We build production lines for square solar wafers. Between two stations we need a servo slide that holds a batch in a rack: a handler loads it from the side, one slot at a time, and the slide then shuttles the whole batch.

1. Volume is 200 a year. This is a middle-priced product.
2. The rack holds 15 wafers, 0.4 kg in all, standing across the travel at 6 mm pitch. It is set by hand for any size from 125 to 156 mm square.
3. Travel is 200 mm at 500 mm/s, with 170 N continuous thrust. It stops within 0.2 mm of each slot.
4. Our cabinet holds a 200 V amplifier for a 100 W servo motor, with a 24 V brake output and adjustable position and thrust limits. The carriage must hold its place when an emergency stop cuts power. We need a 24 V home signal.
5. Fixed parts: at most 400 mm long. Whole slide: 160 mm wide, 350 mm above our mounting face and 65 mm below it. The rack may pass the front end by 75 mm. Mass is at most 7.5 kg.
6. Our bracket, under the front half, has six M5 screws (two rows 56 mm apart, 60 mm pitch) and two 5 mm dowels 90 mm apart in the right row. A 12 mm pin enters from above, 207 mm behind the rear dowel and 14 mm further right. The front face needs four M5 threads on 107 x 90 mm.
7. A hand may press 150 N along the travel at the highest point, or down on the rack's tip, without lasting bend. An overrun at full speed must not end metal to metal.
8. Wafer chips falling from above must not reach the drive. Greasing must need no dismantling, and motor leads must change as tested plug-in cables. The slide works behind our interlocked guard.
9. Earth bonding is 0.1 ohm at most, by the 10 A test of IEC 60204-1.
10. The maker is a small machining shop. It can pay for two simple dedicated tools, and one fitter assembles with hand tools.

## Design

## What the wafers and the hands ask

The batch is light. Carriage, rack and wafers come to about 2 kg, so reaching 500 mm/s in 0.2 s takes 2 x 2.5 = 5 N at the carriage. With the screw, pulleys and rotor, it takes about 0.05 N m at the motor. The 170 N thrust sizes the drive, and the 150 N hand sizes the rack and guides.

## Drive and motor position

| Choice | At the brief's limits | Result |
|---|---|---|
| Ball screw, 10 mm lead | 3,000 rpm gives 500 mm/s; 0.318 N m gives 170 N | chosen |
| Ball screw, 5 mm lead | 250 mm/s | too slow |
| Ball screw, 20 mm lead | 85 N | too weak |
| Toothed belt, 24-tooth pulley, 72 mm a turn | 0.318 x 2π x 0.95 / 0.072 = 26 N | needs a reducer of about 6.5:1 |
| Motor in line | 323 + 136 = 459 mm long | over 400 |
| Motor beside the body | 59 + 40 + 61.5 = 160.5 mm wide | over 160 |
| Motor under the body | 361 mm long, 55 mm below the mounting face | chosen |
| Bellows over the screw | folded packs lengthen the frame and collect chips | lost |
| Fixed cover, carriage reaching round it | no extra length | chosen |

The thrust is 0.318 x 2π x 0.95 (belt) x 0.90 (screw) / 0.010 = 170.8 N. At full speed that is 85 W at the carriage, for which the motor gives its full 100 W.

Two 24-tooth pulleys and a 60-tooth, 3 mm pitch belt put the shafts 54 mm apart. The 40 mm motor then clears the body by 54 - 20 - 30 = 4 mm. The motor plate slides 2 mm each way to set the tension.

A ball screw can be driven backwards, so the motor has a spring-applied brake.

## Body and guides

The body is a hollow extrusion, 118 x 60 x 297 mm. One die gives the channel for the screw, the rail ledges and the ribs that take the host's threads. Only the base, rail seats, ends and grease port are milled.

Two size 12 rails stand 82 mm apart, with two blocks each at 35 mm centres. The screw holds the carriage against a hand at the post's top, 274.5 mm above the screw's axis: 150 x 0.2745 = 41.2 N m. Over 35 mm and two rails, that is about 590 N a block, against a 2.84 kN rating.

## Keeping the screw in line

The rear plate is the datum. It carries two angular contact bearings, which take all thrust. The front bearing only steadies the screw and can slide.

Nut and front plate must not force the screw sideways. The 28 mm nut therefore sits in a 28.5 mm bore, and the front plate's 4.5 mm holes sit over 4 mm dowels. Each can shift 0.25 mm every way before it is tightened. The price is that both must be centred again whenever they have been off.

## A carriage that passes the cover

The saddle runs under the cover, and its sides rise outside it to a carriage plate above. The 2.66 mm cover has 1.2 mm of air below and 1.1 mm above. Chips from above land on it, but the slots along both sides stay open. The nut and blocks rely on their own wipers there.

The cover narrows to pass between the front plate's ears, but only over its first 14 mm, as the rails begin at 14.5 mm. A neck of 34 mm would leave 7 mm of their width bare over about 20 mm.

## The rack

Wafers stand between two forks, each with two combs. A post behind them leaves both sides open to the handler. The upper fork is fixed. The lower one slides in the post's slot and gives 128 to 158 mm between slot floors. The wafers' lower edges therefore move with their size, and the handler must be reset.

- **Post, 35 x 8 mm.** Its weakest section is at the bracket screws, where two M5 holes and the slot leave 20.5 mm. A 150 N push at the top gives 150 x 198 / (20.5 x 8² / 6) = 136 MPa, below the roughly 240 MPa yield of 6061-T6.
- **Lower fork.** 150 N on a tip, 105.5 mm ahead of the post, gives 15.8 N m. A heel 18.5 mm high, with two M4 one above the other, starts to lift at about 21 N m.
- **Upper fork.** A hand on its tip gives the same 15.8 N m. The 7.5 mm plate alone would start to open at 2 x 3,000 x 0.0075 / 6 = 7.5 N m. It therefore has a heel 18.5 mm high too, with two M4 side by side at mid-height, and starts to open at 2 x 3,000 x 0.0185 / 6 = 18.5 N m.
- **Prongs.** At the root they see 150 x 76.5 / 133 = 86 MPa.

## Materials and processes at 200 a year

The two dedicated tools go where they save most: the body's die, and a mould for 800 combs a year. Plain drilling jigs are made in the shop.

| Pieces | Material | Process | What it asks of the shape |
|---|---|---|---|
| Body | aluminium 6063-T6 | extruded, sawn, milled | constant section, stock on milled faces |
| End plates, drive plate, motor plate, belt cover, drive block | aluminium 6061-T6 | milled | rounded pocket corners |
| Saddle, nut housing, carriage plate | aluminium 6061-T6 | milled | mating seats cut in one set-up |
| Post, brackets, both forks | aluminium 6061-T6 | milled | drilled reliefs in the corners of the forks' notches |
| Top cover, sensor spacer | aluminium 5052-H32 | laser cut, drilled | flat |
| Clamp plate | stainless steel 304 | laser cut, drilled | flat |
| Flag | stainless steel 303 | milled | plain bar |
| Combs | acetal | injection moulded | drafted fins, no side cores |

Rails, screw, bearing supports, motor, pulleys, belt, bumpers, sensor and connectors are bought.

## Leads, earth and home

Nothing on the carriage needs power, so no cable moves. The two motor leads pass through a 19 x 17 mm window in the drive plate, large enough for their plugs. Each is fitted as a finished cable.

Earth runs from its own screw on the drive plate to the rear plate and body, through eight M5 with serrated washers in bare threads.

A sensor on the right wall sees a flag on the saddle about 2 mm before the rear limit. The flag can be shifted to trim this.

## Overrun

A urethane bumper stands 2 mm beyond each limit and can give 7 mm before the nut, or the heads of its flange screws, meet the screw's supports. Full speed with peak thrust should squeeze it about 5 mm, an estimate that rests on its assumed stiffness. There are no overtravel switches; the amplifier's limits act first.

## Assembly and service

1. Screw the rails to the body.
2. Build screw, nut, housing, rear plate and saddle as one unit, and slide it in from the rear.
3. Tighten the nut at the rear limit, through the open front. Fit the front plate and tighten it at the front limit.
4. Add drive plate, motor, belt, leads, belt cover, drive block and top cover.
5. Add carriage plate with post, then forks, flag and sensor.

With the carriage at its zero position, 2 mm ahead of mid-travel, the nut's grease nipple faces a 25 mm port with a snap-in plug. The rails are greased through the side slots.

## Check against the brief

- **Volume:** met; two dedicated tools, the rest milled, laser cut or bought.
- **Price:** not costed; this must be done before release.
- **Batch:** met; 15 slots at 6 mm, 125 to 156 mm wafers. Only friction holds a wafer sideways, as the slots are open to the handler at both ends. Trial runs must show that none creeps out.
- **Travel, speed:** met by calculation; 200 mm, 500 mm/s.
- **Thrust:** 170 N continuous isn't shown. The 170.8 N leaves 0.8 N for the drag of guides, seals and nut. If the measured drag is higher, the motor needs more torque, and the buyer must be asked.
- **Stopping within 0.2 mm:** to be tested. One encoder count is 10 / 8,192 = 0.0012 mm, but screw error counts in full, as there is no linear scale. The screw's order must name an accuracy grade.
- **Supply and home signal:** met; 200 V, 100 W, 24 V.
- **Holding without power:** to be tested. A 150 N push puts up to 150 x 0.010 / 2π = 0.24 N m on the brake, which acts through the belt and is lost if the belt breaks. The brake's rated torque must be checked against this, and the buyer asked whether a broken belt may free the carriage.
- **Size:** met; 361 mm long, about 138 wide, 304.5 above the mounting face and 55 below. The tips pass the front by 59.5 mm.
- **Mass:** the pieces' volumes and catalogue masses add up to about 6.4 kg. To be weighed, but this is under 7.5.
- **Host's screws, dowels and front threads:** met; six M5 at 56 x 60 mm, two 5 mm holes 90 mm apart, four M5 at 107 x 90 mm.
- **Host's pin:** to be tested. The drive block can shift sideways to suit it, but along the travel its place depends on the summed tolerances of body, rear plate and block. These must be added up against the pin's play; if they exceed it, the bore must become a slot.
- **150 N hand loads:** met by calculation for post, guides and both forks.
- **Overrun:** to be tested.
- **Chips from above:** met for screw, belt and rails; the cover reaches 4 mm past the rails. The slots along both sides stay open. Chips can land there on the ledges, 1 mm under the blocks, so brush strips must be added, which the carriage and a grease gun can part.
- **Greasing and leads:** met; only a snap-in plug comes out, and each lead changes complete with its plugs.
- **Earth bonding:** to be tested on each unit.
- **Shop and fitter:** met; the nut's screws need a long driver.

The main weak spot is a jam at the upper fork. The motor's 510 N peak would put 510 x 171 / 219 = 398 MPa in the post and bend it. The host must set its thrust limit to 250 N or less, which gives 195 MPa. At the post's top it gives 226 MPa, close to yield, and a jam at full speed adds the energy of rotor, screw and carriage. Post and limit must be worked out for both.

design.py (build123d, millimetres) builds the pieces and their assembly, and ends with product, the parts list, where each made piece names the folder of its shop programs. Its other words: bodies: what moves as one, the first standing still; joins: how the copies of a body hold; joints: a tree, each at 0 in the pose drawn; couples: gears, screws, belts and cables; cables: drawn only; order: each copy with the way it comes from, and how far; show: about six seconds of the product at work; stands: false if it is held, hung or bolted down; mounted: what a wall, door or bench holds; part_of: the larger machine; carries: the load of its use; yearly: how many are made in a year; spec: the ratings, loads, sizes and flows of such a product; drives: what moves each axis; tools: tool points with their payload; unit: two parts of one bought reducer or screw. Part 1 of 2:

FILE: design.py
"""Wafer transfer slide: a covered ball screw axis, belt-driven by a servo motor beneath it, that carries two forks of wafer combs."""

import math
from collections import namedtuple

from build123d import *


# X runs across the slide and Y along it, from the front face. Heights (_H) count from the ball screw's axis.
# Plates that stand across the slide are built lying down, with that axis as their Z and their front face up.
AXIS_Z = 85
LEAD_IN = 0.5

# ---------------------------------------------------------------- threads and holes
PITCH = {2: 0.4, 3: 0.5, 4: 0.7, 5: 0.8, 6: 1}
CLEARANCE = {2: 2.4, 3: 3.4, 4: 4.5, 5: 5.5}
COUNTERBORE = {3: 6.5, 4: 8, 5: 9.5}
CAP_HEAD = {3: (5.5, 2.5), 4: (7, 3), 5: (8.5, 4)}  # ISO 4762: head, key
SUNK_HEAD = 6.72  # ISO 10642 M3
DOWEL_D, DOWEL_L = 4, 10  # ISO 2338
DOWEL_TIGHT, DOWEL_FREE, DOWEL_LOOSE = 3.98, 4.03, 4.1  # loose holes take up the error in the spacing of a jig-drilled pair
DOWEL_SLOT, DOWEL_REACH = 2, 5.5  # the rear plate takes one dowel in a hole and the other in a level slot
ALIGN_PLAY = 0.5  # the ball nut and the front plate find the line of the screw before they are tightened
DRILL_POINT = 0.3  # a 118 degree point's length, in diameters

# A group of like holes: their mouths, and the way out of the face that they are drilled into.
Holes = namedtuple("Holes", "kind d depth at out through head sink", defaults=(False, 0, 0))
PX, PY, PZ, NX, NY, NZ = (1, 0, 0), (0, 1, 0), (0, 0, 1), (-1, 0, 0), (0, -1, 0), (0, 0, -1)


def tapped(m, depth, at, out, through=False, mouth=0):
    return Holes("tapped", m, depth, at, out, through, mouth)


def reamed(d, depth, at, out, through=False):
    return Holes("reamed", d, depth, at, out, through, d + 0.6)


def drilled(d, depth, at, out, mouth=0):
    return Holes("drilled", d, depth, at, out, True, mouth)


def counterbored(m, depth, sink, at, out, head=0):
    return Holes("counterbored", CLEARANCE[m], depth, at, out, True, head or COUNTERBORE[m], sink)


def pilot(holes):
    """Diameter and depth of the hole that is drilled ahead of a tap or reamer."""
    if holes.kind == "tapped":
        return holes.d - PITCH[holes.d], holes.depth + 1.5 * PITCH[holes.d] + 0.2
    return round(holes.d) - (0.1 if holes.d < 5 else 0.2), holes.depth + 0.6


def on_z(spots, z):
    return [(x, y, z) for x, y in spots]


def both_sides(x, *ys):
    return [(side * x, y) for y in ys for side in (1, -1)]


def bolt_circle(d, angles):
    return [(d / 2 * math.cos(math.radians(a)), d / 2 * math.sin(math.radians(a))) for a in angles]


def symmetric(half):
    """A closed outline from its right half. Corners are (x, y) or (x, y, radius), anticlockwise."""
    return half + [(-x, *rest) for x, *rest in reversed(half)]


def oblong(half_width, y0, y1, r=0):
    return symmetric([(half_width, y0, r), (half_width, y1, r)])


def rectangle(x0, y0, x1, y1, r=0):
    return [(x0, y0, r), (x1, y0, r), (x1, y1, r), (x0, y1, r)]


DIAGONALS = (45, 135, 225, 315)

# ---------------------------------------------------------------- stations along the slide
FRONT_T, BODY_L, REAR_T, DRIVE_T, HOOD_T = 11, 297, 15, 18, 20
BODY_END = FRONT_T + BODY_L
BODY_MID = FRONT_T + BODY_L / 2
REAR_END = BODY_END + REAR_T
DRIVE_END = REAR_END + DRIVE_T
HOOD_END = DRIVE_END + HOOD_T
CARRIAGE_Y = 155.5
TRAVEL = (-98, 102)  # beyond each limit lie the bumper at 2, the rails' ends at 8 and the screw's support at 9

# ---------------------------------------------------------------- guides: miniature profile rail, size 12
RAIL_X, RAIL_SEAT_H = 41, 24.5
RAIL_L, RAIL_W, RAIL_T, RAIL_WAIST, RAIL_SINK = 286, 12, 8, 10, 4.5
RAIL_MID = CARRIAGE_Y + sum(TRAVEL) / 2
RAIL_PITCH, RAIL_SCREWS = 25, 11  # the stock rail's pitch
RAIL_HOLES = [(k - (RAIL_SCREWS - 1) / 2) * RAIL_PITCH for k in range(RAIL_SCREWS)]
GUIDE_L, GUIDE_STEEL_L, GUIDE_W, GUIDE_TOP, GUIDE_GAP, GUIDE_THREAD = 34.7, 21.7, 27, 13, 3, 3.5
GUIDE_SPOTS = both_sides(10, -7.5, 7.5)
GUIDES = both_sides(RAIL_X, -17.5, 17.5)

# ---------------------------------------------------------------- ball screw 16 x 10 and its supports FK12 and FF12
SCREW_D, LEAD = 16, 10
JOURNAL_D, JOURNAL_L, JOURNAL_THREAD, STUB_D, STUB_L, TAIL_D, TAIL_L = 12, 36, 14, 10, 20, 10, 11
CLIP_GROOVE_D, CLIP_GROOVE_W, CLIP_T = 9.6, 1.1, 1  # DIN 471 10 x 1
FLAT_DEPTH, FLAT_L = 0.5, 9
NUT_D, NUT_L, NUT_FLANGE_D, NUT_FLANGE_T, NUT_FLATS = 28, 57, 48, 10, 40
NUT_BORE = NUT_D + ALIGN_PLAY
NUT_SPOTS = bolt_circle(38, (90, 270, *DIAGONALS))
OIL_HOLE, OIL_THREAD = (-NUT_FLATS / 2, 0, -NUT_FLANGE_T / 2), 8  # in the flange's left flat
NIPPLE_THREAD, NIPPLE_FLATS, NIPPLE_HEX_T, GREASE_WAY = 5.5, 7, 3, 3  # DIN 71412 A, M6
PILOT_PLAY = 0.02  # g6 spigots in H7 bores
FIXED_PILOT, FIXED_PILOT_L, FIXED_FLANGE, FIXED_FLANGE_T = 36, 17, 44, 10
FLOAT_PILOT, FLOAT_PILOT_L, FLOAT_FLANGE, FLOAT_FLANGE_T = 34, 8, 42, 7
FIXED_SPOTS, FLOAT_SPOTS = bolt_circle(FIXED_FLANGE, DIAGONALS), bolt_circle(FLOAT_FLANGE, DIAGONALS)
SUPPORT_SINK = 4
BEARING_W, THRUST_D, RADIAL_D = 8, 28, 26  # 7001 and 6000
COLLAR_D, COLLAR_T, LOCK_NUT_FLATS, LOCK_NUT_T = 17, 5.5, 19, 8
SHOULDER_Y = BODY_END - FIXED_FLANGE_T
TAIL_Y = FRONT_T + FLOAT_FLANGE_T
THREAD_L = SHOULDER_Y - TAIL_Y
LOCK_NUT_Y = SHOULDER_Y + 2 * (COLLAR_T + BEARING_W)
BUMPER_H, BUMPER_D, BUMPER_L, BUMPER_THREAD = 37, 15, 15, 6  # 90 Shore A, 300 N/mm: it stops full speed under peak thrust in 5 mm, with 1.5 kN

# ---------------------------------------------------------------- belt stage HTD 3M, 1:1, and the 40 mm servo motor
BELT_PITCH, BELT_TEETH, BELT_W, PULLEY_TEETH = 3, 60, 9, 24
BELT_BACK, BELT_LAND, BELT_TOOTH = 0.8, 0.38, [(0.35, 1.15), (0.65, 0.94), (0.88, 0.55), (1, 0)]
CENTRES = (BELT_TEETH - PULLEY_TEETH) * BELT_PITCH / 2
PULLEY_D, PULLEY_GROOVE, PULLEY_FACE, PULLEY_RIM_D, PULLEY_RIM_T, HUB_WALL, HUB_L = 22.16, 1.28, 10.3, 26, 1.2, 4, 7.5
PULLEY_Y = SHOULDER_Y + JOURNAL_L
GRUB_Z, GRUB_L = PULLEY_FACE + 2 * PULLEY_RIM_T + HUB_L / 2, 5
MOTOR_SIDE, MOTOR_FLANGE_T, MOTOR_PILOT, MOTOR_PILOT_L, SHAFT_D, SHAFT_L = 40, 5, 30, 2.5, 8, 25
MOTOR_SECTIONS = (66, 36, 34)  # windings, brake, encoder
MOTOR_SPOTS = bolt_circle(46, DIAGONALS[::2])
POWER_EXIT, ENCODER_EXIT = 58, 119
MOTOR_PLUG_W, MOTOR_PLUG_T, MOTOR_PLUG_REACH, MOTOR_PLUG_NOSE, MOTOR_PLUG_THREAD = 15, 11, 12.5, 3, 4
MOTOR_PLUG_SCREWS = (-5, 5)
MOTOR_PLUG_SPOTS = [(MOTOR_SIDE / 2, y, z) for z in (POWER_EXIT, ENCODER_EXIT) for y in MOTOR_PLUG_SCREWS]

# ---------------------------------------------------------------- body: an extrusion, built along Z about its middle
BODY_X, BODY_H = 59, 30
LIP_X, LEDGE_H, SHOULDER_X = 56.2, 26.5, RAIL_X + RAIL_W / 2
GROOVES, GROOVE_PITCH, GROOVE_W, GROOVE_FLOOR, GROOVE_DEPTH = 15, 2.6, 1.2, 0.6, 0.6
CHANNEL_X, WEB_T, FLOOR_T, SOLE_T, SEAT_T, RIB_X, RIB_T = 32, 2.5, 3.5, 3, 5.5, 23.5, 9
PORT_X, PORT_LOW_H, PORT_HIGH_H, PORT_BOSS = 54, -25.5, 22.5, 4.5
PORTS = both_sides(PORT_X, PORT_LOW_H, PORT_HIGH_H)
MOUNT_X, MOUNT_SCREWS_Y, MOUNT_DOWELS_Y = 28, (30, 90, 150), (45, 135)  # the host's bracket lies ahead of the motor and its plugs
END_DOWELS = both_sides(MOUNT_X, RIB_T / 2 - BODY_H)  # in both ends: they locate the rear plate and guide the front plate
GREASE_PORT_D = 25  # through the left wall, in line with the nut's nipple at travel 0
PORT_PLUG_HEAD, PORT_PLUG_T, PORT_PLUG_L, PORT_PLUG_WALL, PORT_PLUG_BARB = 30, 1.5, 9.5, 1.3, 0.45


def body_outline(stock=0):
    """The section of the body; stock stands on the faces that are milled."""
    side = []
    for k in range(GROOVES):
        h = (k - (GROOVES - 1) / 2) * GROOVE_PITCH
        side += [(BODY_X, h - GROOVE_W / 2), (BODY_X - GROOVE_DEPTH, h - GROOVE_FLOOR / 2), (BODY_X - GROOVE_DEPTH, h + GROOVE_FLOOR / 2), (BODY_X, h + GROOVE_W / 2)]
    seat = [(SHOULDER_X - stock, LEDGE_H), (SHOULDER_X - stock, RAIL_SEAT_H + stock), (CHANNEL_X, RAIL_SEAT_H + stock)]
    rib = [(CHANNEL_X, RIB_T - BODY_H, 1.5), (RIB_X, RIB_T - BODY_H, 1.5), (RIB_X, FLOOR_T - BODY_H, 1.5)]
    return symmetric([(BODY_X, -BODY_H - stock), *side, (BODY_X, BODY_H, 0.5), (LIP_X, BODY_H, 0.5), (LIP_X, LEDGE_H, 0.5), *seat, *rib])


BODY_HOLLOW = [  # in each wall
    (CHANNEL_X + WEB_T, SOLE_T - BODY_H, 0.5), (PORT_X - PORT_BOSS, SOLE_T - BODY_H, 0.5), (PORT_X - PORT_BOSS, PORT_LOW_H + PORT_BOSS, 4),
    (LIP_X, PORT_LOW_H + PORT_BOSS, 1.5), (LIP_X, RAIL_SEAT_H - SEAT_T - 2.5, 1), (SHOULDER_X + 2, RAIL_SEAT_H - SEAT_T - 2.5, 1),
    (SHOULDER_X - 0.5, RAIL_SEAT_H - SEAT_T, 1), (CHANNEL_X + WEB_T, RAIL_SEAT_H - SEAT_T, 1.5)]

# ---------------------------------------------------------------- home sensor
SENSOR_Y, SENSOR_H, SENSOR_L, SENSOR_W, SENSOR_T = 269, 15, 22, 13.5, 8
SPACER_T = 3.04
SENSOR_SPOTS = [(-7.5, 4), (7.5, -4)]  # along the slide, up
SPACER_OUTLINE = oblong(SENSOR_L / 2, -SENSOR_W / 2, SENSOR_W / 2, 1)
SPACER_HOLES = [drilled(CLEARANCE[2], SPACER_T, on_z(SENSOR_SPOTS, SPACER_T), PZ)]
PLUG_THREAD, PLUG_STUB, PLUG_GAP, PLUG_NUT_L, PLUG_D, PLUG_L = 8, 6.5, 1, 7, 9.6, 25  # M8 connector, IEC 61076-2-104
PLUG_X = BODY_X + SPACER_T + SENSOR_T / 2
PLUG_Y = SENSOR_Y - SENSOR_L / 2 - PLUG_GAP
HANK_Y, HANK_H, HANK_RUN, HANK_R, HANK_SLOPE, SENSOR_LEAD_D = 219, -4, 25, 12.5, 27, 4
TIE_AT, TIE_BUNDLE = 4, 10

# ---------------------------------------------------------------- top cover
COVER_X, COVER_NECK_X, COVER_NECK_L, COVER_T, COVER_SEAT_H = 51, 40, 14, 2.66, 46.7  # the neck ends before the rails begin
COVER_FRONT_X, COVER_REAR_X, COVER_EDGE, COVER_PLAY = 31.5, 41.5, 4.5, 0.2
COVER_OUTLINE = symmetric([(COVER_NECK_X, 0), (COVER_NECK_X, COVER_NECK_L, 2.5), (COVER_X, COVER_NECK_L, 1.5), (COVER_X, REAR_END)])
COVER_SPOTS = both_sides(COVER_FRONT_X, COVER_EDGE) + both_sides(COVER_REAR_X, REAR_END - COVER_EDGE)
COVER_HOLES = [drilled(CLEARANCE[3], COVER_T, on_z(COVER_SPOTS, COVER_T), PZ, SUNK_HEAD)]

# ---------------------------------------------------------------- drive plate, motor plate, belt cover, drive block
CASE_X, CASE_TOP_H, CASE_R = 33, 35, 8
WING_X, WING_TOP_H, FOOT_X, FOOT_TOP_H, FOOT_BEVEL = 61.5, 17, 63, -33, 4
DRIVE_OUTLINE = [(-CASE_X, -AXIS_Z, 3), (FOOT_X, -AXIS_Z, 3), (FOOT_X, FOOT_TOP_H), (WING_X, FOOT_TOP_H + FOOT_X - WING_X, 3.5), (WING_X, WING_TOP_H),
                 (CASE_X, WING_TOP_H, 3.5), (CASE_X, CASE_TOP_H, CASE_R), (-CASE_X, CASE_TOP_H, CASE_R)]
MOTOR_PLATE_X, MOTOR_PLATE_T, TENSION = 30, 5, 2  # the plate slides by TENSION each way
DRIVE_POCKET, DRIVE_POCKET_DEPTH = oblong(MOTOR_PLATE_X + 0.2, -77, 23, 6.5), 12
DRIVE_WINDOW = oblong(MOTOR_SIDE / 2 + 0.75, -CENTRES - 22.5, -CENTRES + 22.5, 3.5)
DRIVE_FLOOR_T = DRIVE_T - DRIVE_POCKET_DEPTH
MOTOR_Y = REAR_END + DRIVE_FLOOR_T
DRIVE_SPOTS, DRIVE_DOWEL = both_sides(24.5, -16, 14), (38, 10)
TENSION_SPOTS = both_sides(25, -9, 9)  # from the motor's axis
MOTOR_PLATE_OUTLINE = oblong(MOTOR_PLATE_X, -MOTOR_SIDE / 2, MOTOR_SIDE / 2, 6.5)
HOOD_OUTLINE = symmetric([(CASE_X, -AXIS_Z, 3), (CASE_X, CASE_TOP_H, CASE_R)])
HOOD_POCKET, HOOD_POCKET_DEPTH, HOOD_SINK = oblong(CASE_X - 2.5, -75.5, 24, 7), 17.5, 10
HOOD_SPOTS = both_sides(22, -80.7, 29)
BLOCK_X0, BLOCK_X1, BLOCK_TOP_H, BLOCK_T = 5, 62, 56, DRIVE_T + HOOD_T
BLOCK_STEP_X, BLOCK_STEP_H, BLOCK_RELIEF = CASE_X + 0.5, CASE_TOP_H + 0.5, 3.5  # it steps over the belt case
BLOCK_OUTLINE = [(BLOCK_STEP_X + BLOCK_RELIEF, WING_TOP_H), (BLOCK_X1, WING_TOP_H), (BLOCK_X1, BLOCK_TOP_H), (BLOCK_X0, BLOCK_TOP_H), (BLOCK_X0, BLOCK_STEP_H),
                 (BLOCK_STEP_X, BLOCK_STEP_H, CASE_R + 0.5), (BLOCK_STEP_X, WING_TOP_H + BLOCK_RELIEF)]
BLOCK_BORE_X, BLOCK_BORE_D = 42, 12  # H7; it takes a locating pin of the host
BLOCK_BORE_DEPTH, BLOCK_SPOTS, BLOCK_SINK = 25, [(20, 41.5), (54, 41.5)], 7

POWER_AT, POWER_SCREW_X, POWER_W, POWER_T, POWER_REACH = (49, 0), 8.5, 11, 11, 17
ENCODER_AT, ENCODER_SCREW_H, ENCODER_T, ENCODER_EAR_T = (46, -39.5), 20, 11, 3  # its screws' heads stay 5 below the mating face
JACK_H, JACK_D, JACK_PITCH, JACK_DEPTH = 12.5, 2.85, 0.635, 6  # D-sub shell size 1: 4-40 UNC, 25 apart
# Each lead is made up and tested with its socket and its motor plug on. The plug goes through the window from behind
MOTOR_LEAD_D, SOCKET_PILOT_L, LEAD_BEND = 6, 3, 24
WINDOW_X0, WINDOW_X1, WINDOW_H = 33.5, 52.5, 17
LEAD_WINDOW = rectangle(WINDOW_X0, ENCODER_AT[1] - WINDOW_H / 2, WINDOW_X1, ENCODER_AT[1] + WINDOW_H / 2, 3.3)
LEAD_WAY_W, LEAD_WAY_DEPTH, LEAD_WAY_TOP_H, LEAD_WAY_R = 8, 10, 4, 3.2  # the power lead is laid into this open groove
LEAD_WAY_X = WINDOW_X0 + LEAD_WAY_W / 2
EARTH_AT, EARTH_SPOT_D, EARTH_SPOT_DEPTH = (54.5, -12), 10, 0.3  # the spot face is left bare of anodising
LUG_T, LUG_L, LUG_BARREL = 0.8, 11, 3.3
SOCKET_SPOTS = [(POWER_AT[0] + POWER_SCREW_X, POWER_AT[1])] + [(ENCODER_AT[0], ENCODER_AT[1] + way * ENCODER_SCREW_H) for way in (1, -1)]

# ---------------------------------------------------------------- end plates
END_X, END_GRIP = 60, 5
FRONT_LOW_H, FRONT_TOP_H, FRONT_CORNER, FRONT_LEDGE = -50, 52, 2.5, 3
FRONT_LEDGE_H = -BODY_H - 0.4  # clear of the body: the plate centres on the ball screw
REAR_LOW_H, REAR_TOP_H, REAR_CORNER, REAR_LOW_CORNER = -31.5, 49.4, 4, 3.5


def end_outline(low, top, low_corner, top_corner):
    return symmetric([(END_X - low_corner, low), (END_X, low + low_corner), (END_X, top - top_corner), (END_X - top_corner, top)])


FRONT_OUTLINE = end_outline(FRONT_LOW_H, FRONT_TOP_H, 1.5, FRONT_CORNER)
REAR_OUTLINE = end_outline(REAR_LOW_H, REAR_TOP_H, REAR_LOW_CORNER, REAR_CORNER)
END_SPOTS = PORTS + [(0, BUMPER_H)]
FLOAT_BORE_DEPTH = FLOAT_PILOT_L + 0.5
FRONT_HOLES = [
    counterbored(5, FRONT_T, FRONT_T - END_GRIP, on_z(END_SPOTS, FRONT_T), PZ),
    tapped(5, FRONT_T + FRONT_LEDGE, on_z(both_sides(53.5, -44.5, 45.5), FRONT_T), PZ, True, 6.2),
    tapped(3, 7, [(x, COVER_SEAT_H, z) for x, z in both_sides(COVER_FRONT_X, FRONT_T - COVER_EDGE)], PY),
    Holes("drilled", DOWEL_D + ALIGN_PLAY, DOWEL_REACH, on_z(END_DOWELS, 0), NZ, head=DOWEL_D + ALIGN_PLAY + 2 * LEAD_IN),
    tapped(4, 6.2, on_z(FLOAT_SPOTS, 0), NZ)]
REAR_HOLES = [
    counterbored(5, REAR_T, REAR_T - END_GRIP, on_z(END_SPOTS, 0), NZ),
    tapped(5, REAR_T, on_z(DRIVE_SPOTS, 0), NZ, True),
    tapped(5, 10.5, on_z(BLOCK_SPOTS, 0), NZ),
    reamed(DOWEL_TIGHT, 5, on_z([DRIVE_DOWEL], 0), NZ),
    tapped(4, REAR_T, on_z(FIXED_SPOTS, REAR_T), PZ, True),
    reamed(DOWEL_FREE, DOWEL_REACH, on_z(END_DOWELS[:1], REAR_T), PZ),
    tapped(3, 7, [(x, COVER_SEAT_H, z) for x, z in both_sides(COVER_REAR_X, COVER_EDGE)], PY)]
BODY_HOLES = [
    tapped(3, SEAT_T, [(x, RAIL_SEAT_H, z) for x, z in both_sides(RAIL_X, *RAIL_HOLES)], PY, True),
    tapped(2, 4, [(BODY_X, SENSOR_H + h, BODY_MID - SENSOR_Y - y) for y, h in SENSOR_SPOTS], PX),
    tapped(5, 13, on_z(PORTS, BODY_L / 2), PZ),
    tapped(5, 13, on_z(PORTS, -BODY_L / 2), NZ),
    reamed(DOWEL_TIGHT, 5, on_z(END_DOWELS, BODY_L / 2), PZ),
    reamed(DOWEL_TIGHT, 5, on_z(END_DOWELS, -BODY_L / 2), NZ),
    tapped(5, RIB_T, [(x, -BODY_H, BODY_MID - y) for x, y in both_sides(MOUNT_X, *MOUNT_SCREWS_Y)], NY, True),
    reamed(5, RIB_T, [(MOUNT_X, -BODY_H, BODY_MID - y) for y in MOUNT_DOWELS_Y], NY, True)]
DRIVE_HOLES = [
    drilled(CLEARANCE[5], DRIVE_FLOOR_T, on_z(DRIVE_SPOTS, DRIVE_POCKET_DEPTH), NZ),
    tapped(4, DRIVE_FLOOR_T, [(x, h - CENTRES, DRIVE_POCKET_DEPTH) for x, h in TENSION_SPOTS], NZ, True),
    tapped(3, 7.5, on_z(HOOD_SPOTS + SOCKET_SPOTS, 0), NZ),
    Holes("tapped", 4, 10, on_z([EARTH_AT], 0), NZ, head=EARTH_SPOT_D, sink=EARTH_SPOT_DEPTH),
    reamed(DOWEL_FREE, DOWEL_REACH, on_z([DRIVE_DOWEL], DRIVE_T), PZ)]
MOTOR_PLATE_HOLES = [tapped(4, MOTOR_PLATE_T, on_z(MOTOR_SPOTS, MOTOR_PLATE_T), PZ, True)]  # 40 mm servo flange
HOOD_HOLES = [counterbored(3, HOOD_T, HOOD_SINK, on_z(HOOD_SPOTS, 0), NZ)]
BLOCK_HOLES = [
    reamed(BLOCK_BORE_D, BLOCK_BORE_DEPTH, [(BLOCK_BORE_X, BLOCK_TOP_H, BLOCK_T / 2)], PY),
    counterbored(5, BLOCK_T, BLOCK_SINK, on_z(BLOCK_SPOTS, 0), NZ)]

# ---------------------------------------------------------------- carriage: the saddle's heights count from the guide blocks' tops
CARRIAGE_X, CARRIAGE_L = 61.5, 67
SADDLE_H = RAIL_SEAT_H + GUIDE_TOP
SADDLE_T, SADDLE_RISE, SADDLE_SKIRT, CHEEK_X = 8, 13, 3.5, COVER_X + 1
BAY_X, BAY_MOUTH_X, BAY_DEPTH = 12, 18, 4  # the front bumper enters this bay
SADDLE_OUTLINE = symmetric([(BAY_X, BAY_DEPTH - CARRIAGE_L / 2, 7), (BAY_MOUTH_X, -CARRIAGE_L / 2, 3), (CARRIAGE_X, -CARRIAGE_L / 2, 3), (CARRIAGE_X, CARRIAGE_L / 2, 3)])
GUIDE_WAY = (RAIL_X - GUIDE_W / 2 - 0.1, RAIL_X + GUIDE_W / 2 + 0.5)
GUIDE_SCREWS, GUIDE_SINK = [(gx + x, gy + y) for gx, gy in GUIDES for x, y in GUIDE_SPOTS], 3
HOUSING_X, HOUSING_L, HOUSING_LOW_H, HOUSING_CORNER, HOUSING_PLAY = NUT_FLATS / 2, 31, -24.5, 9, 0.1
HOUSING_OUTLINE = symmetric([(HOUSING_X - HOUSING_CORNER, HOUSING_LOW_H), (HOUSING_X, HOUSING_LOW_H + HOUSING_CORNER), (HOUSING_X, 16), (16, SADDLE_H)])
HOUSING_SPOTS, M4_SINK = both_sides(11, -10, 10), 4.2
NUT_Y = CARRIAGE_Y - HOUSING_L / 2
NIPPLE_Y = NUT_Y - NUT_FLANGE_T / 2
TABLE_H, TABLE_T = SADDLE_H + SADDLE_RISE, 7
TABLE_OUTLINE = oblong(CARRIAGE_X, -CARRIAGE_L / 2, CARRIAGE_L / 2, 1)
TABLE_SCREW_X = 56.5
TABLE_SPOTS = both_sides(TABLE_SCREW_X, -28.5, 0, 28.5)
TABLE_DOWELS, TABLE_DOWEL_DEPTH = [(TABLE_SCREW_X, 18), (-TABLE_SCREW_X, -18)], 6.5
FLAG_Y, FLAG_L, FLAG_T, FLAG_LOW, FLAG_HIGH, FLAG_SCREW_Z = -2, 42, 7.5, -10, 4.5, 2.6
FLAG_SCREWS, FLAG_SLOT_L = (-10.5, 10.5), 14.5
FLAG_OUTLINE = oblong(FLAG_L / 2, FLAG_LOW, FLAG_HIGH, 0.5)
SADDLE_HOLES = [
    tapped(4, 8.5, on_z(TABLE_SPOTS, SADDLE_RISE), PZ),
    tapped(3, 5.3, [(CARRIAGE_X, FLAG_Y + y, FLAG_SCREW_Z) for y in FLAG_SCREWS], PX),
    counterbored(3, SADDLE_RISE, SADDLE_RISE - SADDLE_T + GUIDE_SINK, on_z(GUIDE_SCREWS, SADDLE_RISE), PZ),
    counterbored(4, SADDLE_T, M4_SINK, on_z(HOUSING_SPOTS, SADDLE_T), PZ),
    reamed(DOWEL_FREE, 4, [(0, 0, 0)], NZ),  # it centres the nut housing
    reamed(DOWEL_TIGHT, TABLE_DOWEL_DEPTH, on_z(TABLE_DOWELS, SADDLE_RISE), PZ)]
HOUSING_HOLES = [
    tapped(5, 11.5, on_z(NUT_SPOTS, HOUSING_L / 2), PZ),
    tapped(4, 9.5, [(x, SADDLE_H, z) for x, z in HOUSING_SPOTS], PY),
    reamed(DOWEL_TIGHT, TABLE_DOWEL_DEPTH, [(0, SADDLE_H, 0)], PY)]

# ---------------------------------------------------------------- post, forks and combs: heights count from the carriage plate's top
POST_Y, POST_W, POST_T, POST_L, POST_BEVEL = -7.5, 35, 8, 217, 0.8
POST_SCREW_X, POST_SCREW_SEAT, POST_DOWEL_X, FORK_SCREW_X = 13.5, 7.5, 6.75, 10
POST_SCREWS = (-POST_SCREW_X, POST_SCREW_X)
BRACKET_X, BRACKET_W, BRACKET_LEG, BRACKET_T, BRACKET_SCREW = 11.5, 10, 26, 9, 19  # two angles brace the post from behind, beside its slot
BRACKET_OUTLINE = [(0, 0, 0.5), (BRACKET_LEG, 0, 0.5), (BRACKET_LEG, BRACKET_T, 1), (BRACKET_T, BRACKET_T, 4.5), (BRACKET_T, BRACKET_LEG, 1), (0, BRACKET_LEG, 0.5)]
BRACKET_HOLES = [drilled(CLEARANCE[5], BRACKET_T, [(BRACKET_T, BRACKET_SCREW, 0)], PX), drilled(CLEARANCE[5], BRACKET_T, [(BRACKET_SCREW, BRACKET_T, 0)], PY)]
POST_SLOT_Z, POST_SLOT_L = 25.25, 44.5  # it sets the combs 128 to 158 apart, for 125 to 156 mm square wafers
LOWER_FORK_Z, UPPER_FORK_Z = 36, 186.5  # the faces that carry the combs
FORK_X, FORK_L, FORK_T, PRONG_W, FORK_BRIDGE, FORK_CORNER, NOTCH_PLAY, NOTCH_RELIEF = 51, 113.5, 7.5, 25, 37, 9.5, 0.05, 3
HEEL_X, HEEL_L, HEEL_T, HEEL_PITCH = 22, 22, 18.5, 10  # the lower fork's heel bears on the post, with two screws one above the other
UPPER_HEEL_L = 26  # the upper fork's heel has its two screws side by side at mid-height, and they reach further in
HEEL_SCREWS = (FORK_T / 2, FORK_T / 2 + HEEL_PITCH)
CLAMP_W, CLAMP_L, CLAMP_T = 12, 20, 3.04  # it bridges the slot under those screws' heads
CLAMP_OUTLINE = oblong(CLAMP_W / 2, -CLAMP_L / 2, CLAMP_L / 2, 2)
CLAMP_HOLES = [drilled(CLEARANCE[4], CLAMP_T, [(0, way * HEEL_PITCH / 2, CLAMP_T) for way in (1, -1)], PZ)]
PRONG_X = FORK_X - PRONG_W / 2
NOTCH_X = (POST_W + NOTCH_PLAY) / 2
RECESS_W, RECESS_DEPTH, RECESS_L, RECESS_R = 16, 2, 98, 3.2
FORK_OUTLINE = symmetric([(FORK_X - PRONG_W, -FORK_BRIDGE, 3.5), (FORK_X - PRONG_W, -FORK_L, 0.5), (FORK_X, -FORK_L, 1.5), (FORK_X, -FORK_CORNER), (FORK_X - FORK_CORNER, 0)])
FINS, FIN_PITCH, FIN_TOP, FIN_ROOT_T, FIN_ROOT_R, FIN_TIP_T, FIN_TIP_W = 16, 6, 14.7, 2, 0.5, 0.9, 24
COMB_L, COMB_EDGE, COMB_CROWN, COMB_HOLLOW, COMB_FOOT, COMB_DRAFT = 97, 2, 4.8, 2.5, 2, 3
COMB_Y = COMB_L / 2 - FORK_L
COMB_SCREWS, COMB_PEGS = (-44.5, 44.5), (-15, 15)
COMB_BOSS_D, INSERT_D, INSERT_L, PEG_D, PEG_L, PEG_CORE, PEG_HOLE = 7, 4, 3, 3.8, 2.5, 1.6, 4
COMB_SCREW_SEAT, COMB_SCREW_SINK = 6.4, 0.5  # spot faces, so that the screws fill their inserts
TABLE_HOLES = [
    counterbored(4, TABLE_T, M4_SINK, on_z(TABLE_SPOTS, TABLE_T), PZ),
    counterbored(4, TABLE_T, M4_SINK, [(x, POST_Y, 0) for x in POST_SCREWS], NZ, POST_SCREW_SEAT),
    drilled(DOWEL_LOOSE, TABLE_T, on_z(both_sides(POST_DOWEL_X, POST_Y), TABLE_T), PZ, DOWEL_LOOSE + 0.6),
    tapped(5, TABLE_T, on_z(both_sides(BRACKET_X, POST_Y + POST_T / 2 + BRACKET_SCREW), TABLE_T), PZ, True),
    reamed(DOWEL_FREE, 4, on_z(TABLE_DOWELS, 0), NZ)]
POST_HOLES = [
    drilled(CLEARANCE[4], POST_T, on_z(both_sides(FORK_SCREW_X, UPPER_FORK_Z + HEEL_T / 2), POST_T), PZ),
    tapped(5, POST_T, on_z(both_sides(BRACKET_X, BRACKET_SCREW), 0), NZ, True),
    tapped(4, 8.3, [(x, 0, POST_T / 2) for x in POST_SCREWS], NY),
    reamed(DOWEL_TIGHT, 5, on_z(both_sides(POST_DOWEL_X, 0), POST_T / 2), NY)]
PRONG_HOLES = [
    counterbored(3, FORK_T - RECESS_DEPTH, COMB_SCREW_SINK, on_z(both_sides(PRONG_X, *(COMB_Y + y for y in COMB_SCREWS)), FORK_T - RECESS_DEPTH), PZ, COMB_SCREW_SEAT),
    drilled(PEG_HOLE, FORK_T - RECESS_DEPTH, on_z(both_sides(PRONG_X, *(COMB_Y + y for y in COMB_PEGS)), FORK_T - RECESS_DEPTH), PZ)]
FORK_HOLES = PRONG_HOLES + [
    drilled(NOTCH_RELIEF, HEEL_T, on_z(both_sides(NOTCH_X, -POST_T), HEEL_T), PZ),
    tapped(4, 10.2, [(0, -POST_T, z) for z in HEEL_SCREWS], PY)]
UPPER_FORK_HOLES = PRONG_HOLES + [
    drilled(NOTCH_RELIEF, HEEL_T, on_z(both_sides(NOTCH_X, -POST_T), HEEL_T), PZ),
    tapped(4, 13.2, on_z(both_sides(FORK_SCREW_X, -POST_T), HEEL_T / 2), PY)]
WASHER_BORE, WASHER_T, EARTH_WASHER_T = 4.3, 0.8, 0.5  # M4: ISO 7089, DIN 6798 A
BOND_WASHER_BORE, BOND_WASHER_D, BOND_WASHER_T = 5.3, 9, 0.6  # M5, serrated on both faces

RISING, HANGING = (Align.CENTER, Align.CENTER, Align.MIN), (Align.CENTER, Align.CENTER, Align.MAX)


# ================================================================ features that several pieces share
def shape(corners):
    """The sketch of an outline."""
    with BuildSketch() as flat:
        Polygon(*[c[:2] for c in corners], align=None)
        for x, y, *r in corners:
            if r and r[0]:
                fillet(flat.vertices().sort_by_distance((x, y, 0))[0], r[0])
    return flat.sketch


def drill_shape(d, depth):
    """A blind hole as the drill leaves it."""
    with BuildPart() as hole:
        with BuildSketch(Plane.XZ):
            Polygon((0, 0), (0, -depth - DRILL_POINT * d), (d / 2, -depth), (d / 2, 0), align=None)
        revolve(axis=Axis.Z)
    return hole.part


def cut_holes(groups):
    """Cuts groups of holes into the piece that is being built."""
    for g in groups:
        with Locations(*[Plane(at, z_dir=g.out) for at in g.at]):
            Cylinder(g.d / 2, g.depth, align=HANGING, mode=Mode.SUBTRACT)
            if g.kind in ("tapped", "reamed") and not g.through:
                add(drill_shape(*pilot(g)), mode=Mode.SUBTRACT)
            if g.sink:
                Cylinder(g.head / 2, g.sink, align=HANGING, mode=Mode.SUBTRACT)
            elif g.head:
                Cone(g.d / 2, g.head / 2, (g.head - g.d) / 2, align=HANGING, mode=Mode.SUBTRACT)


def cut_bore(d, depth, z, out=PZ):
    """An H7 bore on the piece's axis, with its lead-in."""
    cut_holes([Holes("bored", d, depth, [(0, 0, z)], out, head=d + 2 * LEAD_IN)])


def cut_dowel_slot(z, way):
    """The slot for the rear plate's second dowel."""
    with BuildSketch(Plane.XY.offset(z)) as slot:
        with Locations(END_DOWELS[1]):
            SlotCenterToCenter(DOWEL_SLOT, DOWEL_FREE)
    extrude(slot.sketch, way * DOWEL_REACH, mode=Mode.SUBTRACT)


def seat_section(width):
    """The section of a seat in the saddle's underside, with a lead-in on both walls."""
    return shape(symmetric([(width / 2 + LEAD_IN, -SADDLE_SKIRT), (width / 2, LEAD_IN - SADDLE_SKIRT), (width / 2, 0)]))


def cut_flats(d, z):
    """Two flats on a shaft, for a pulley's set screws."""
    with Locations((0, 0, z)), PolarLocations(d / 2, 2, 0, -180):
        Box(2 * FLAT_DEPTH, d, FLAT_L, mode=Mode.SUBTRACT)


def cut_key_socket(key, top, depth):
    with BuildSketch(Plane.XY.offset(top)) as socket:
        RegularPolygon(key / 2, 6, major_radius=False)
    extrude(socket.sketch, -depth, mode=Mode.SUBTRACT)


# ================================================================ made pieces
def make_body():
    with BuildPart() as body:
        with BuildSketch():
            add(shape(body_outline()))
            add([shape(BODY_HOLLOW), shape(BODY_HOLLOW).rotate(Axis.Y, 180)], mode=Mode.SUBTRACT)
        extrude(amount=BODY_L / 2, both=True)
        with Locations(Plane((-BODY_X, 0, BODY_MID - NIPPLE_Y), z_dir=NX)):  # the grease gun's way
            Cylinder(GREASE_PORT_D / 2, BODY_X - CHANNEL_X, align=HANGING, mode=Mode.SUBTRACT)
        cut_holes(BODY_HOLES)
    return body.part


def make_front_plate():
    with BuildPart() as plate:
        with BuildSketch(Plane.XY.offset(-FRONT_LEDGE)):
            add(shape(FRONT_OUTLINE))
        extrude(amount=FRONT_LEDGE + FRONT_T)
        with Locations((0, FRONT_LEDGE_H, 0)):  # this leaves a ledge under the body
            Box(2 * END_X, FRONT_TOP_H - FRONT_LEDGE_H, FRONT_LEDGE, align=(Align.CENTER, Align.MIN, Align.MAX), mode=Mode.SUBTRACT)
        with Locations((0, COVER_SEAT_H, 0)):  # the cover's seat, between the ears
            Box(2 * (COVER_NECK_X + COVER_PLAY), FRONT_TOP_H - COVER_SEAT_H, FRONT_T, align=(Align.CENTER, Align.MIN, Align.MIN), mode=Mode.SUBTRACT)
        cut_bore(FLOAT_PILOT, FLOAT_BORE_DEPTH, 0, NZ)  # FF12 spigot
        cut_holes(FRONT_HOLES)
    return plate.part


def make_rear_plate():
    with BuildPart() as plate:
        extrude(shape(REAR_OUTLINE), REAR_T)
        with Locations((0, COVER_SEAT_H, 0)):  # the cover's seat
            Box(2 * (COVER_X + COVER_PLAY), REAR_TOP_H - COVER_SEAT_H, REAR_T, align=(Align.CENTER, Align.MIN, Align.MIN), mode=Mode.SUBTRACT)
        cut_bore(FIXED_PILOT, REAR_T, REAR_T)  # FK12 spigot
        cut_dowel_slot(REAR_T, -1)
        cut_holes(REAR_HOLES)
    return plate.part


def make_top_cover():
    with BuildPart() as cover:
        extrude(shape(COVER_OUTLINE), COVER_T)
        cut_holes(COVER_HOLES)
    return cover.part


def make_drive_plate():
    with BuildPart() as plate:
        extrude(shape(DRIVE_OUTLINE), DRIVE_T)
        extrude(shape(DRIVE_POCKET), DRIVE_POCKET_DEPTH, mode=Mode.SUBTRACT)
        extrude(shape(DRIVE_WINDOW), DRIVE_T, mode=Mode.SUBTRACT)
        extrude(shape(LEAD_WINDOW), DRIVE_T, mode=Mode.SUBTRACT)
        with BuildSketch():  # the power lead's groove
            with Locations((LEAD_WAY_X, 0)):
                add(shape(symmetric([(LEAD_WAY_W / 2, ENCODER_AT[1]), (LEAD_WAY_W / 2, LEAD_WAY_TOP_H, LEAD_WAY_R)])))
        extrude(amount=LEAD_WAY_DEPTH, mode=Mode.SUBTRACT)
        with BuildSketch(Plane.XZ.offset(FOOT_BEVEL - FOOT_TOP_H)):  # the bevel on the foot's front edge
            with Locations((FOOT_X, DRIVE_T)):
                RegularPolygon(FOOT_BEVEL, 4)
        extrude(amount=AXIS_Z, mode=Mode.SUBTRACT)
        with Locations((FOOT_X, FOOT_TOP_H - FOOT_BEVEL, DRIVE_T)):  # its run-out
            Cone(0, FOOT_BEVEL, FOOT_BEVEL, align=HANGING, mode=Mode.SUBTRACT)
        cut_bore(FIXED_PILOT, DRIVE_T, DRIVE_T)  # it centres on the FK12 spigot
        cut_holes(DRIVE_HOLES)
    return plate.part


def make_motor_plate():
    with BuildPart() as plate:
        with BuildSketch():
            add(shape(MOTOR_PLATE_OUTLINE))
            with Locations(*TENSION_SPOTS):
                SlotCenterToCenter(2 * TENSION, CLEARANCE[4], rotation=90, mode=Mode.SUBTRACT)
        extrude(amount=MOTOR_PLATE_T)
        cut_bore(MOTOR_PILOT, MOTOR_PLATE_T, MOTOR_PLATE_T)
        cut_holes(MOTOR_PLATE_HOLES)
    return plate.part


def make_belt_cover():
    with BuildPart() as hood:
        extrude(shape(HOOD_OUTLINE), HOOD_T)
        with BuildSketch(Plane.XY.offset(HOOD_T)):
            add(shape(HOOD_POCKET))
        extrude(amount=-HOOD_POCKET_DEPTH, mode=Mode.SUBTRACT)
        cut_holes(HOOD_HOLES)
    return hood.part


def make_drive_block():
    with BuildPart() as block:
        extrude(shape(BLOCK_OUTLINE), BLOCK_T)
        cut_holes(BLOCK_HOLES)
    return block.part


def make_saddle():
    with BuildPart() as saddle:
        with BuildSketch(Plane.XY.offset(-SADDLE_SKIRT)):
            add(shape(SADDLE_OUTLINE))
        extrude(amount=SADDLE_SKIRT + SADDLE_RISE)
        with Locations((0, 0, SADDLE_T)):  # the cover passes between the two side blocks that this leaves
            Box(2 * CHEEK_X, CARRIAGE_L, SADDLE_RISE, align=RISING, mode=Mode.SUBTRACT)
        with BuildSketch(Plane.XZ):  # seats of the guide blocks
            with Locations(*both_sides(sum(GUIDE_WAY) / 2, 0)):
                add(seat_section(GUIDE_WAY[1] - GUIDE_WAY[0]))
        extrude(amount=CARRIAGE_L / 2, both=True, mode=Mode.SUBTRACT)
        with BuildSketch(Plane.YZ):  # seat of the nut housing
            add(seat_section(HOUSING_L + HOUSING_PLAY))
        extrude(amount=RAIL_X, both=True, mode=Mode.SUBTRACT)
        cut_holes(SADDLE_HOLES)
    return saddle.part


def make_nut_housing():
    with BuildPart() as housing:
        extrude(shape(HOUSING_OUTLINE), HOUSING_L / 2, both=True)
        cut_bore(NUT_BORE, HOUSING_L, HOUSING_L / 2)  # clear of the nut's body: the nut is held by its flange
        cut_holes(HOUSING_HOLES)
    return housing.part


def make_carriage_plate():
    with BuildPart() as plate:
        extrude(shape(TABLE_OUTLINE), TABLE_T)
        cut_holes(TABLE_HOLES)
    return plate.part


def make_flag():
    with BuildPart() as flag:
        with BuildSketch():
            add(shape(FLAG_OUTLINE))
            with Locations(*[(x, 0) for x in FLAG_SCREWS]):
                SlotOverall(FLAG_SLOT_L, CLEARANCE[3], mode=Mode.SUBTRACT)
        extrude(amount=FLAG_T)
    return flag.part


def make_post():
    with BuildPart() as post:
        Box(POST_W, POST_L, POST_T, align=(Align.CENTER, Align.MIN, Align.MIN))
        chamfer(post.edges().filter_by(Axis.Y), POST_BEVEL)
        with BuildSketch():  # the lower fork is set along this slot
            with Locations((0, POST_SLOT_Z)):
                SlotOverall(POST_SLOT_L, CLEARANCE[4], rotation=90)
        extrude(amount=POST_T, mode=Mode.SUBTRACT)
        cut_holes(POST_HOLES)
    return post.part


def make_post_bracket():
    with BuildPart() as bracket:
        extrude(shape(BRACKET_OUTLINE), BRACKET_W / 2, both=True)
        cut_holes(BRACKET_HOLES)
    return bracket.part


def fork_plate():
    """The two prongs and their bridge."""
    with BuildPart() as plate:
        extrude(shape(FORK_OUTLINE), FORK_T)
        with BuildSketch(Plane.XY.offset(FORK_T)):  # the comb screws' heads lie in these recesses
            with Locations(*both_sides(PRONG_X, -FORK_L)):
                RectangleRounded(RECESS_W, 2 * RECESS_L, RECESS_R)
        extrude(amount=-RECESS_DEPTH, mode=Mode.SUBTRACT)
        with BuildSketch(Plane.YZ):  # the rims are bevelled at the tips
            with Locations((-FORK_L, FORK_T)):
                RegularPolygon(RECESS_DEPTH, 4)
        extrude(amount=FORK_X, both=True, mode=Mode.SUBTRACT)
    return plate.part


def cut_notch(height):
    """The notch that keeps a fork square on the post."""
    Box(2 * NOTCH_X, POST_T, height, align=(Align.CENTER, Align.MAX, Align.MIN), mode=Mode.SUBTRACT)


def make_fork():
    with BuildPart() as fork:
        add(fork_plate())
        extrude(shape(oblong(HEEL_X, -HEEL_L, 0)), HEEL_T)  # the heel
        cut_notch(HEEL_T)
        cut_holes(FORK_HOLES)
    return fork.part


def make_upper_fork():
    with BuildPart() as fork:
        add(fork_plate())
        extrude(shape(oblong(HEEL_X, -UPPER_HEEL_L, 0)), HEEL_T)  # the heel
        cut_notch(HEEL_T)
        cut_holes(UPPER_FORK_HOLES)
    return fork.part


def make_clamp_plate():
    with BuildPart() as plate:
        extrude(shape(CLAMP_OUTLINE), CLAMP_T)
        cut_holes(CLAMP_HOLES)
    return plate.part


def comb_arch():
    """The hollow under a comb's base."""
    foot = PRONG_W / 2 - COMB_FOOT
    with BuildPart() as arch:
        with BuildSketch(Plane.XZ):
            with BuildLine():
                ThreePointArc((foot, 0), (0, COMB_HOLLOW), (-foot, 0))
                Line((-foot, 0), (foot, 0))
            make_face()
        extrude(amount=COMB_L / 2, both=True)
    return arch.part


def comb_outside():
    """A comb's crowned base and tapered fins, drafted all round."""
    half, lean = PRONG_W / 2, FIN_TOP * math.tan(math.radians(COMB_DRAFT))
    with BuildPart() as comb:
        with BuildSketch(Plane.XZ):
            with BuildLine():
                Polyline((-half, COMB_EDGE), (-half, 0), (half, 0), (half, COMB_EDGE))
                ThreePointArc((half, COMB_EDGE), (0, COMB_CROWN), (-half, COMB_EDGE))
            make_face()
        extrude(amount=COMB_L / 2, both=True)
        with BuildSketch(Plane.YZ):
            with GridLocations(FIN_PITCH, 0, FINS, 1):
                Polygon(*symmetric([(FIN_ROOT_T / 2, 0), (FIN_TIP_T / 2, FIN_TOP)]), align=None)
        extrude(amount=half, both=True)
        fillet(comb.edges().filter_by(GeomType.ELLIPSE), FIN_ROOT_R)
        with BuildSketch():
            Rectangle(PRONG_W, COMB_L)
        with BuildSketch(Plane.XY.offset(FIN_TOP)):
            Rectangle(FIN_TIP_W, COMB_L - 2 * lean)
        loft(ruled=True, mode=Mode.INTERSECT)
    return comb.part


def make_comb():
    with BuildPart() as comb:
        add(comb_outside())
        add(comb_arch(), mode=Mode.SUBTRACT)
        with Locations(*[(0, y, -PEG_L) for y in COMB_PEGS]):  # pegs bring the slots of all combs into line
            Cone(PEG_D / 2 - 0.05, PEG_D / 2 + 0.05, PEG_L + COMB_HOLLOW + 0.5, align=RISING)
            chamfer(comb.edges().group_by(Axis.Z)[0], 0.3)
            Cone(PEG_CORE / 2 + 0.05, PEG_CORE / 2 - 0.05, PEG_L + COMB_HOLLOW, align=RISING, mode=Mode.SUBTRACT)
        with Locations(*[(0, y) for y in COMB_SCREWS]):  # bosses for the inserts
            Cone(COMB_BOSS_D / 2, COMB_BOSS_D / 2 + 0.05, COMB_HOLLOW + 0.5, align=RISING)
            Cylinder(INSERT_D / 2, INSERT_L + 0.6, align=RISING, mode=Mode.SUBTRACT)
        fillet(comb.edges().filter_by(GeomType.BSPLINE).filter_by(lambda e: e.is_closed), 0.35)  # the roots of pegs and bosses
    return comb.part


def make_sensor_spacer():
    with BuildPart() as spacer:
        extrude(shape(SPACER_OUTLINE), SPACER_T)
        cut_holes(SPACER_HOLES)
    return spacer.part


# ================================================================ bought pieces
def rail_bar(length, play=0):
    w, n, h = RAIL_W / 2 + play, RAIL_WAIST / 2 + play, RAIL_T
    with BuildPart() as bar:
        with BuildSketch(Plane.XZ):
            Polygon(*symmetric([(w, 0), (w, h * 0.45), (n, h * 0.58), (n, h * 0.68), (w, h * 0.8), (w, h * 0.95 + play), (w - h * 0.05, h + play)]), align=None)
        extrude(amount=length / 2, both=True)
    return bar.part

def make_rail():
    with BuildPart() as rail:
        with Locations((0, RAIL_MID - BODY_MID)):
            add(rail_bar(RAIL_L))
        ends = rail.faces().sort_by(Axis.Y)
        chamfer(ends[0].edges() + ends[-1].edges(), 0.3)  # lead-in for the blocks
        with Locations(*[(0, y, RAIL_T) for y in RAIL_HOLES]):
            CounterBoreHole(1.75, 3, RAIL_SINK)
    return rail.part


def make_guide_block():
    with BuildPart() as block:
        with Locations((0, 0, GUIDE_GAP)):
            Box(GUIDE_W, GUIDE_STEEL_L, GUIDE_TOP - GUIDE_GAP, align=RISING)
            chamfer(block.edges().filter_by(Axis.Y).group_by(Axis.Z)[-1], 0.3)
            Box(GUIDE_W - 0.8, GUIDE_L, GUIDE_TOP - GUIDE_GAP - 0.5, align=RISING)  # end caps and wipers
        add(rail_bar(GUIDE_L, 0.05), mode=Mode.SUBTRACT)
        cut_holes([tapped(3, GUIDE_THREAD, on_z(GUIDE_SPOTS, GUIDE_TOP), PZ, True)])
    return block.part


def make_ball_screw():
    with BuildPart() as screw:
        Cylinder(SCREW_D / 2, THREAD_L, align=RISING)
        chamfer(screw.edges().filter_by(GeomType.CIRCLE), 0.8)
        Cylinder(TAIL_D / 2, THREAD_L + TAIL_L, align=RISING)
        Cylinder(JOURNAL_D / 2, JOURNAL_L, align=HANGING)
        Cylinder(STUB_D / 2, JOURNAL_L + STUB_L, align=HANGING)
        ends = screw.edges().filter_by(GeomType.CIRCLE).sort_by(Axis.Z)
        chamfer([ends[0], ends[-1]], 0.4)
        with BuildSketch(Plane.XY.offset(THREAD_L + BEARING_W)):  # circlip groove
            Circle(TAIL_D)
            Circle(CLIP_GROOVE_D / 2, mode=Mode.SUBTRACT)
        extrude(amount=CLIP_GROOVE_W, mode=Mode.SUBTRACT)
        cut_flats(STUB_D, FLAT_L / 2 - JOURNAL_L - STUB_L)
    return screw.part


def make_ball_nut():
    with BuildPart() as nut:
        with BuildSketch():
            Circle(NUT_FLANGE_D / 2)
            Rectangle(NUT_FLATS, NUT_FLANGE_D, mode=Mode.INTERSECT)
            with Locations(*NUT_SPOTS):
                Circle(CLEARANCE[5] / 2, mode=Mode.SUBTRACT)
        extrude(amount=-NUT_FLANGE_T)
        Cylinder((NUT_D - PILOT_PLAY) / 2, NUT_L - NUT_FLANGE_T, align=RISING)
        chamfer(nut.edges().sort_by(Axis.Z)[-1], 0.8)
        Hole(SCREW_D / 2 + 0.05)
        cut_holes([tapped(6, OIL_THREAD, [OIL_HOLE], NX), drilled(GREASE_WAY, NUT_FLATS / 2, [OIL_HOLE], NX)])
    return nut.part


def make_grease_nipple():
    with BuildPart() as nipple:
        add(shank(6, NIPPLE_THREAD))
        with BuildSketch():
            RegularPolygon(NIPPLE_FLATS / 2, 6, major_radius=False, rotation=30)
        extrude(amount=NIPPLE_HEX_T)
        Hole(1.25)
        with BuildSketch(Plane.XZ):  # the head that a DIN 71412 coupler grips
            with Locations((0, NIPPLE_HEX_T)):
                Polygon((0, 0), (3, 0), (2.45, 1.4), (2.45, 2.8), (3.25, 3.8), (3.25, 4.9), (1.6, 7.5), (0, 7.5), align=None)
        revolve(axis=Axis.Z)
    return nipple.part


def support_housing(flange, flange_t, spigot, spigot_l, spots):
    with BuildPart() as housing:
        with BuildSketch():
            Circle(flange / 2 + 5)
            Rectangle(flange, flange, mode=Mode.INTERSECT)
        extrude(amount=flange_t)
        Cylinder((spigot - PILOT_PLAY) / 2, spigot_l, align=HANGING)
        chamfer(housing.edges().sort_by(Axis.Z)[0], LEAD_IN)
        cut_holes([counterbored(4, flange_t, SUPPORT_SINK, on_z(spots, flange_t), PZ)])
    return housing.part


def make_fixed_support():
    with BuildPart() as support:
        add(support_housing(FIXED_FLANGE, FIXED_FLANGE_T, FIXED_PILOT, FIXED_PILOT_L, FIXED_SPOTS))
        with Locations((0, 0, FIXED_FLANGE_T)):
            CounterBoreHole(THRUST_D / 2 - 2, THRUST_D / 2, COLLAR_T + 2 * BEARING_W)
    return support.part


def make_floating_support():
    with BuildPart() as support:
        add(support_housing(FLOAT_FLANGE, FLOAT_FLANGE_T, FLOAT_PILOT, FLOAT_PILOT_L, FLOAT_SPOTS))
        Hole((RADIAL_D + PILOT_PLAY) / 2)
        cut_bore(RADIAL_D + PILOT_PLAY, FLOAT_FLANGE_T, FLOAT_FLANGE_T)
    return support.part


def make_ring(bore, d, width, align=RISING):
    with BuildPart() as ring:
        Cylinder(d / 2, width, align=align)
        Hole(bore / 2)
    return ring.part


def make_thrust_ring(outer):
    """The outer ring of a 7001, or its inner ring with the balls."""
    track, ball = (JOURNAL_D + THRUST_D) / 4, 4.5
    with BuildPart() as ring:
        add(make_ring(23, THRUST_D, BEARING_W) if outer else make_ring(JOURNAL_D, 17.1, BEARING_W))
        with Locations((0, 0, BEARING_W / 2)):
            if outer:
                Torus(track, ball / 2 + 0.03, mode=Mode.SUBTRACT)
            else:
                with PolarLocations(track, 10):
                    Sphere(ball / 2)
    return ring.part


def make_lock_nut():
    with BuildPart() as nut:
        with BuildSketch():
            RegularPolygon(LOCK_NUT_FLATS / 2, 6, major_radius=False, rotation=30)
            Circle(JOURNAL_D / 2, mode=Mode.SUBTRACT)
        extrude(amount=LOCK_NUT_T)
        cut_holes([tapped(3, LOCK_NUT_FLATS / 2, [(LOCK_NUT_FLATS / 2, 0, LOCK_NUT_T / 2)], PX, True)])
    return nut.part


def make_circlip():
    inner = CLIP_GROOVE_D / 2
    with BuildPart() as clip:
        with BuildSketch():
            with Locations((0, 0.4)):
                Circle(inner + 1.4)
            Rectangle(8.4, inner + 3.3, align=(Align.CENTER, Align.MAX))
            Circle(inner + 3.2, mode=Mode.INTERSECT)
            Circle(inner, mode=Mode.SUBTRACT)
            Rectangle(2.4, 2 * inner, align=(Align.CENTER, Align.MAX), mode=Mode.SUBTRACT)
            with Locations(*both_sides(2.7, -6)):
                Circle(0.75, mode=Mode.SUBTRACT)
        extrude(amount=CLIP_T)
    return clip.part


def make_bumper():
    with BuildPart() as bumper:
        Cylinder(BUMPER_D / 2, BUMPER_L, align=RISING)
        fillet(bumper.edges().sort_by(Axis.Z)[-1], 1.5)
        cut_holes([tapped(5, BUMPER_THREAD, [(0, 0, 0)], NZ)])
    return bumper.part


def plug_nose(play=0):
    """The keyed outline of a motor plug's nose."""
    return shape(symmetric([(4.5 + play, -2.5 - play, 0.5), (3.5 + play, 2.5 + play, 0.5)]))


def make_servo_motor():
    with BuildPart() as motor:
        with BuildSketch():
            RectangleRounded(MOTOR_SIDE, MOTOR_SIDE, 3.5)
        extrude(amount=sum(MOTOR_SECTIONS))
        with BuildSketch(Plane.XY.offset(MOTOR_FLANGE_T)):  # the corners are relieved for the screws and their key
            with GridLocations(MOTOR_SIDE, MOTOR_SIDE, 2, 2):
                RectangleRounded(16, 16, 4.2)
        extrude(amount=sum(MOTOR_SECTIONS), mode=Mode.SUBTRACT)
        with BuildSketch(*[Plane.XY.offset(sum(MOTOR_SECTIONS[:k])) for k in (1, 2)]):  # seams
            Rectangle(MOTOR_SIDE, MOTOR_SIDE)
            Rectangle(MOTOR_SIDE - 1, MOTOR_SIDE - 1, mode=Mode.SUBTRACT)
        extrude(amount=0.6, mode=Mode.SUBTRACT)
        Cylinder((MOTOR_PILOT - PILOT_PLAY) / 2, MOTOR_PILOT_L, align=HANGING)
        with BuildSketch(*[Plane((MOTOR_SIDE / 2, 0, z), x_dir=NZ, z_dir=PX) for z in (POWER_EXIT, ENCODER_EXIT)]):
            add(plug_nose(0.1))
        extrude(amount=-MOTOR_PLUG_NOSE - 0.2, mode=Mode.SUBTRACT)
        cut_holes([tapped(2, MOTOR_PLUG_THREAD, MOTOR_PLUG_SPOTS, PX)])
        cut_holes([drilled(CLEARANCE[4], MOTOR_FLANGE_T, on_z(MOTOR_SPOTS, 0), NZ), drilled(SHAFT_D + 0.1, MOTOR_SECTIONS[0] + MOTOR_PILOT_L + 0.1, [(0, 0, -MOTOR_PILOT_L)], NZ)])
    return motor.part


def make_motor_plug():
    with BuildPart() as plug:
        with BuildSketch():
            RectangleRounded(MOTOR_PLUG_W, MOTOR_PLUG_W, 2)
        extrude(amount=MOTOR_PLUG_T)
        extrude(plug_nose(), -MOTOR_PLUG_NOSE)
        chamfer(plug.edges().group_by(Axis.Z)[0], 0.3)
        with Locations(Plane((0, 0, MOTOR_PLUG_T / 2), z_dir=PX)):  # the cable grip
            Cylinder(MOTOR_LEAD_D / 2 + 1.5, MOTOR_PLUG_REACH, align=RISING)
        with Locations(*[(0, y) for y in MOTOR_PLUG_SCREWS]):
            Hole(1.1)
    return plug.part
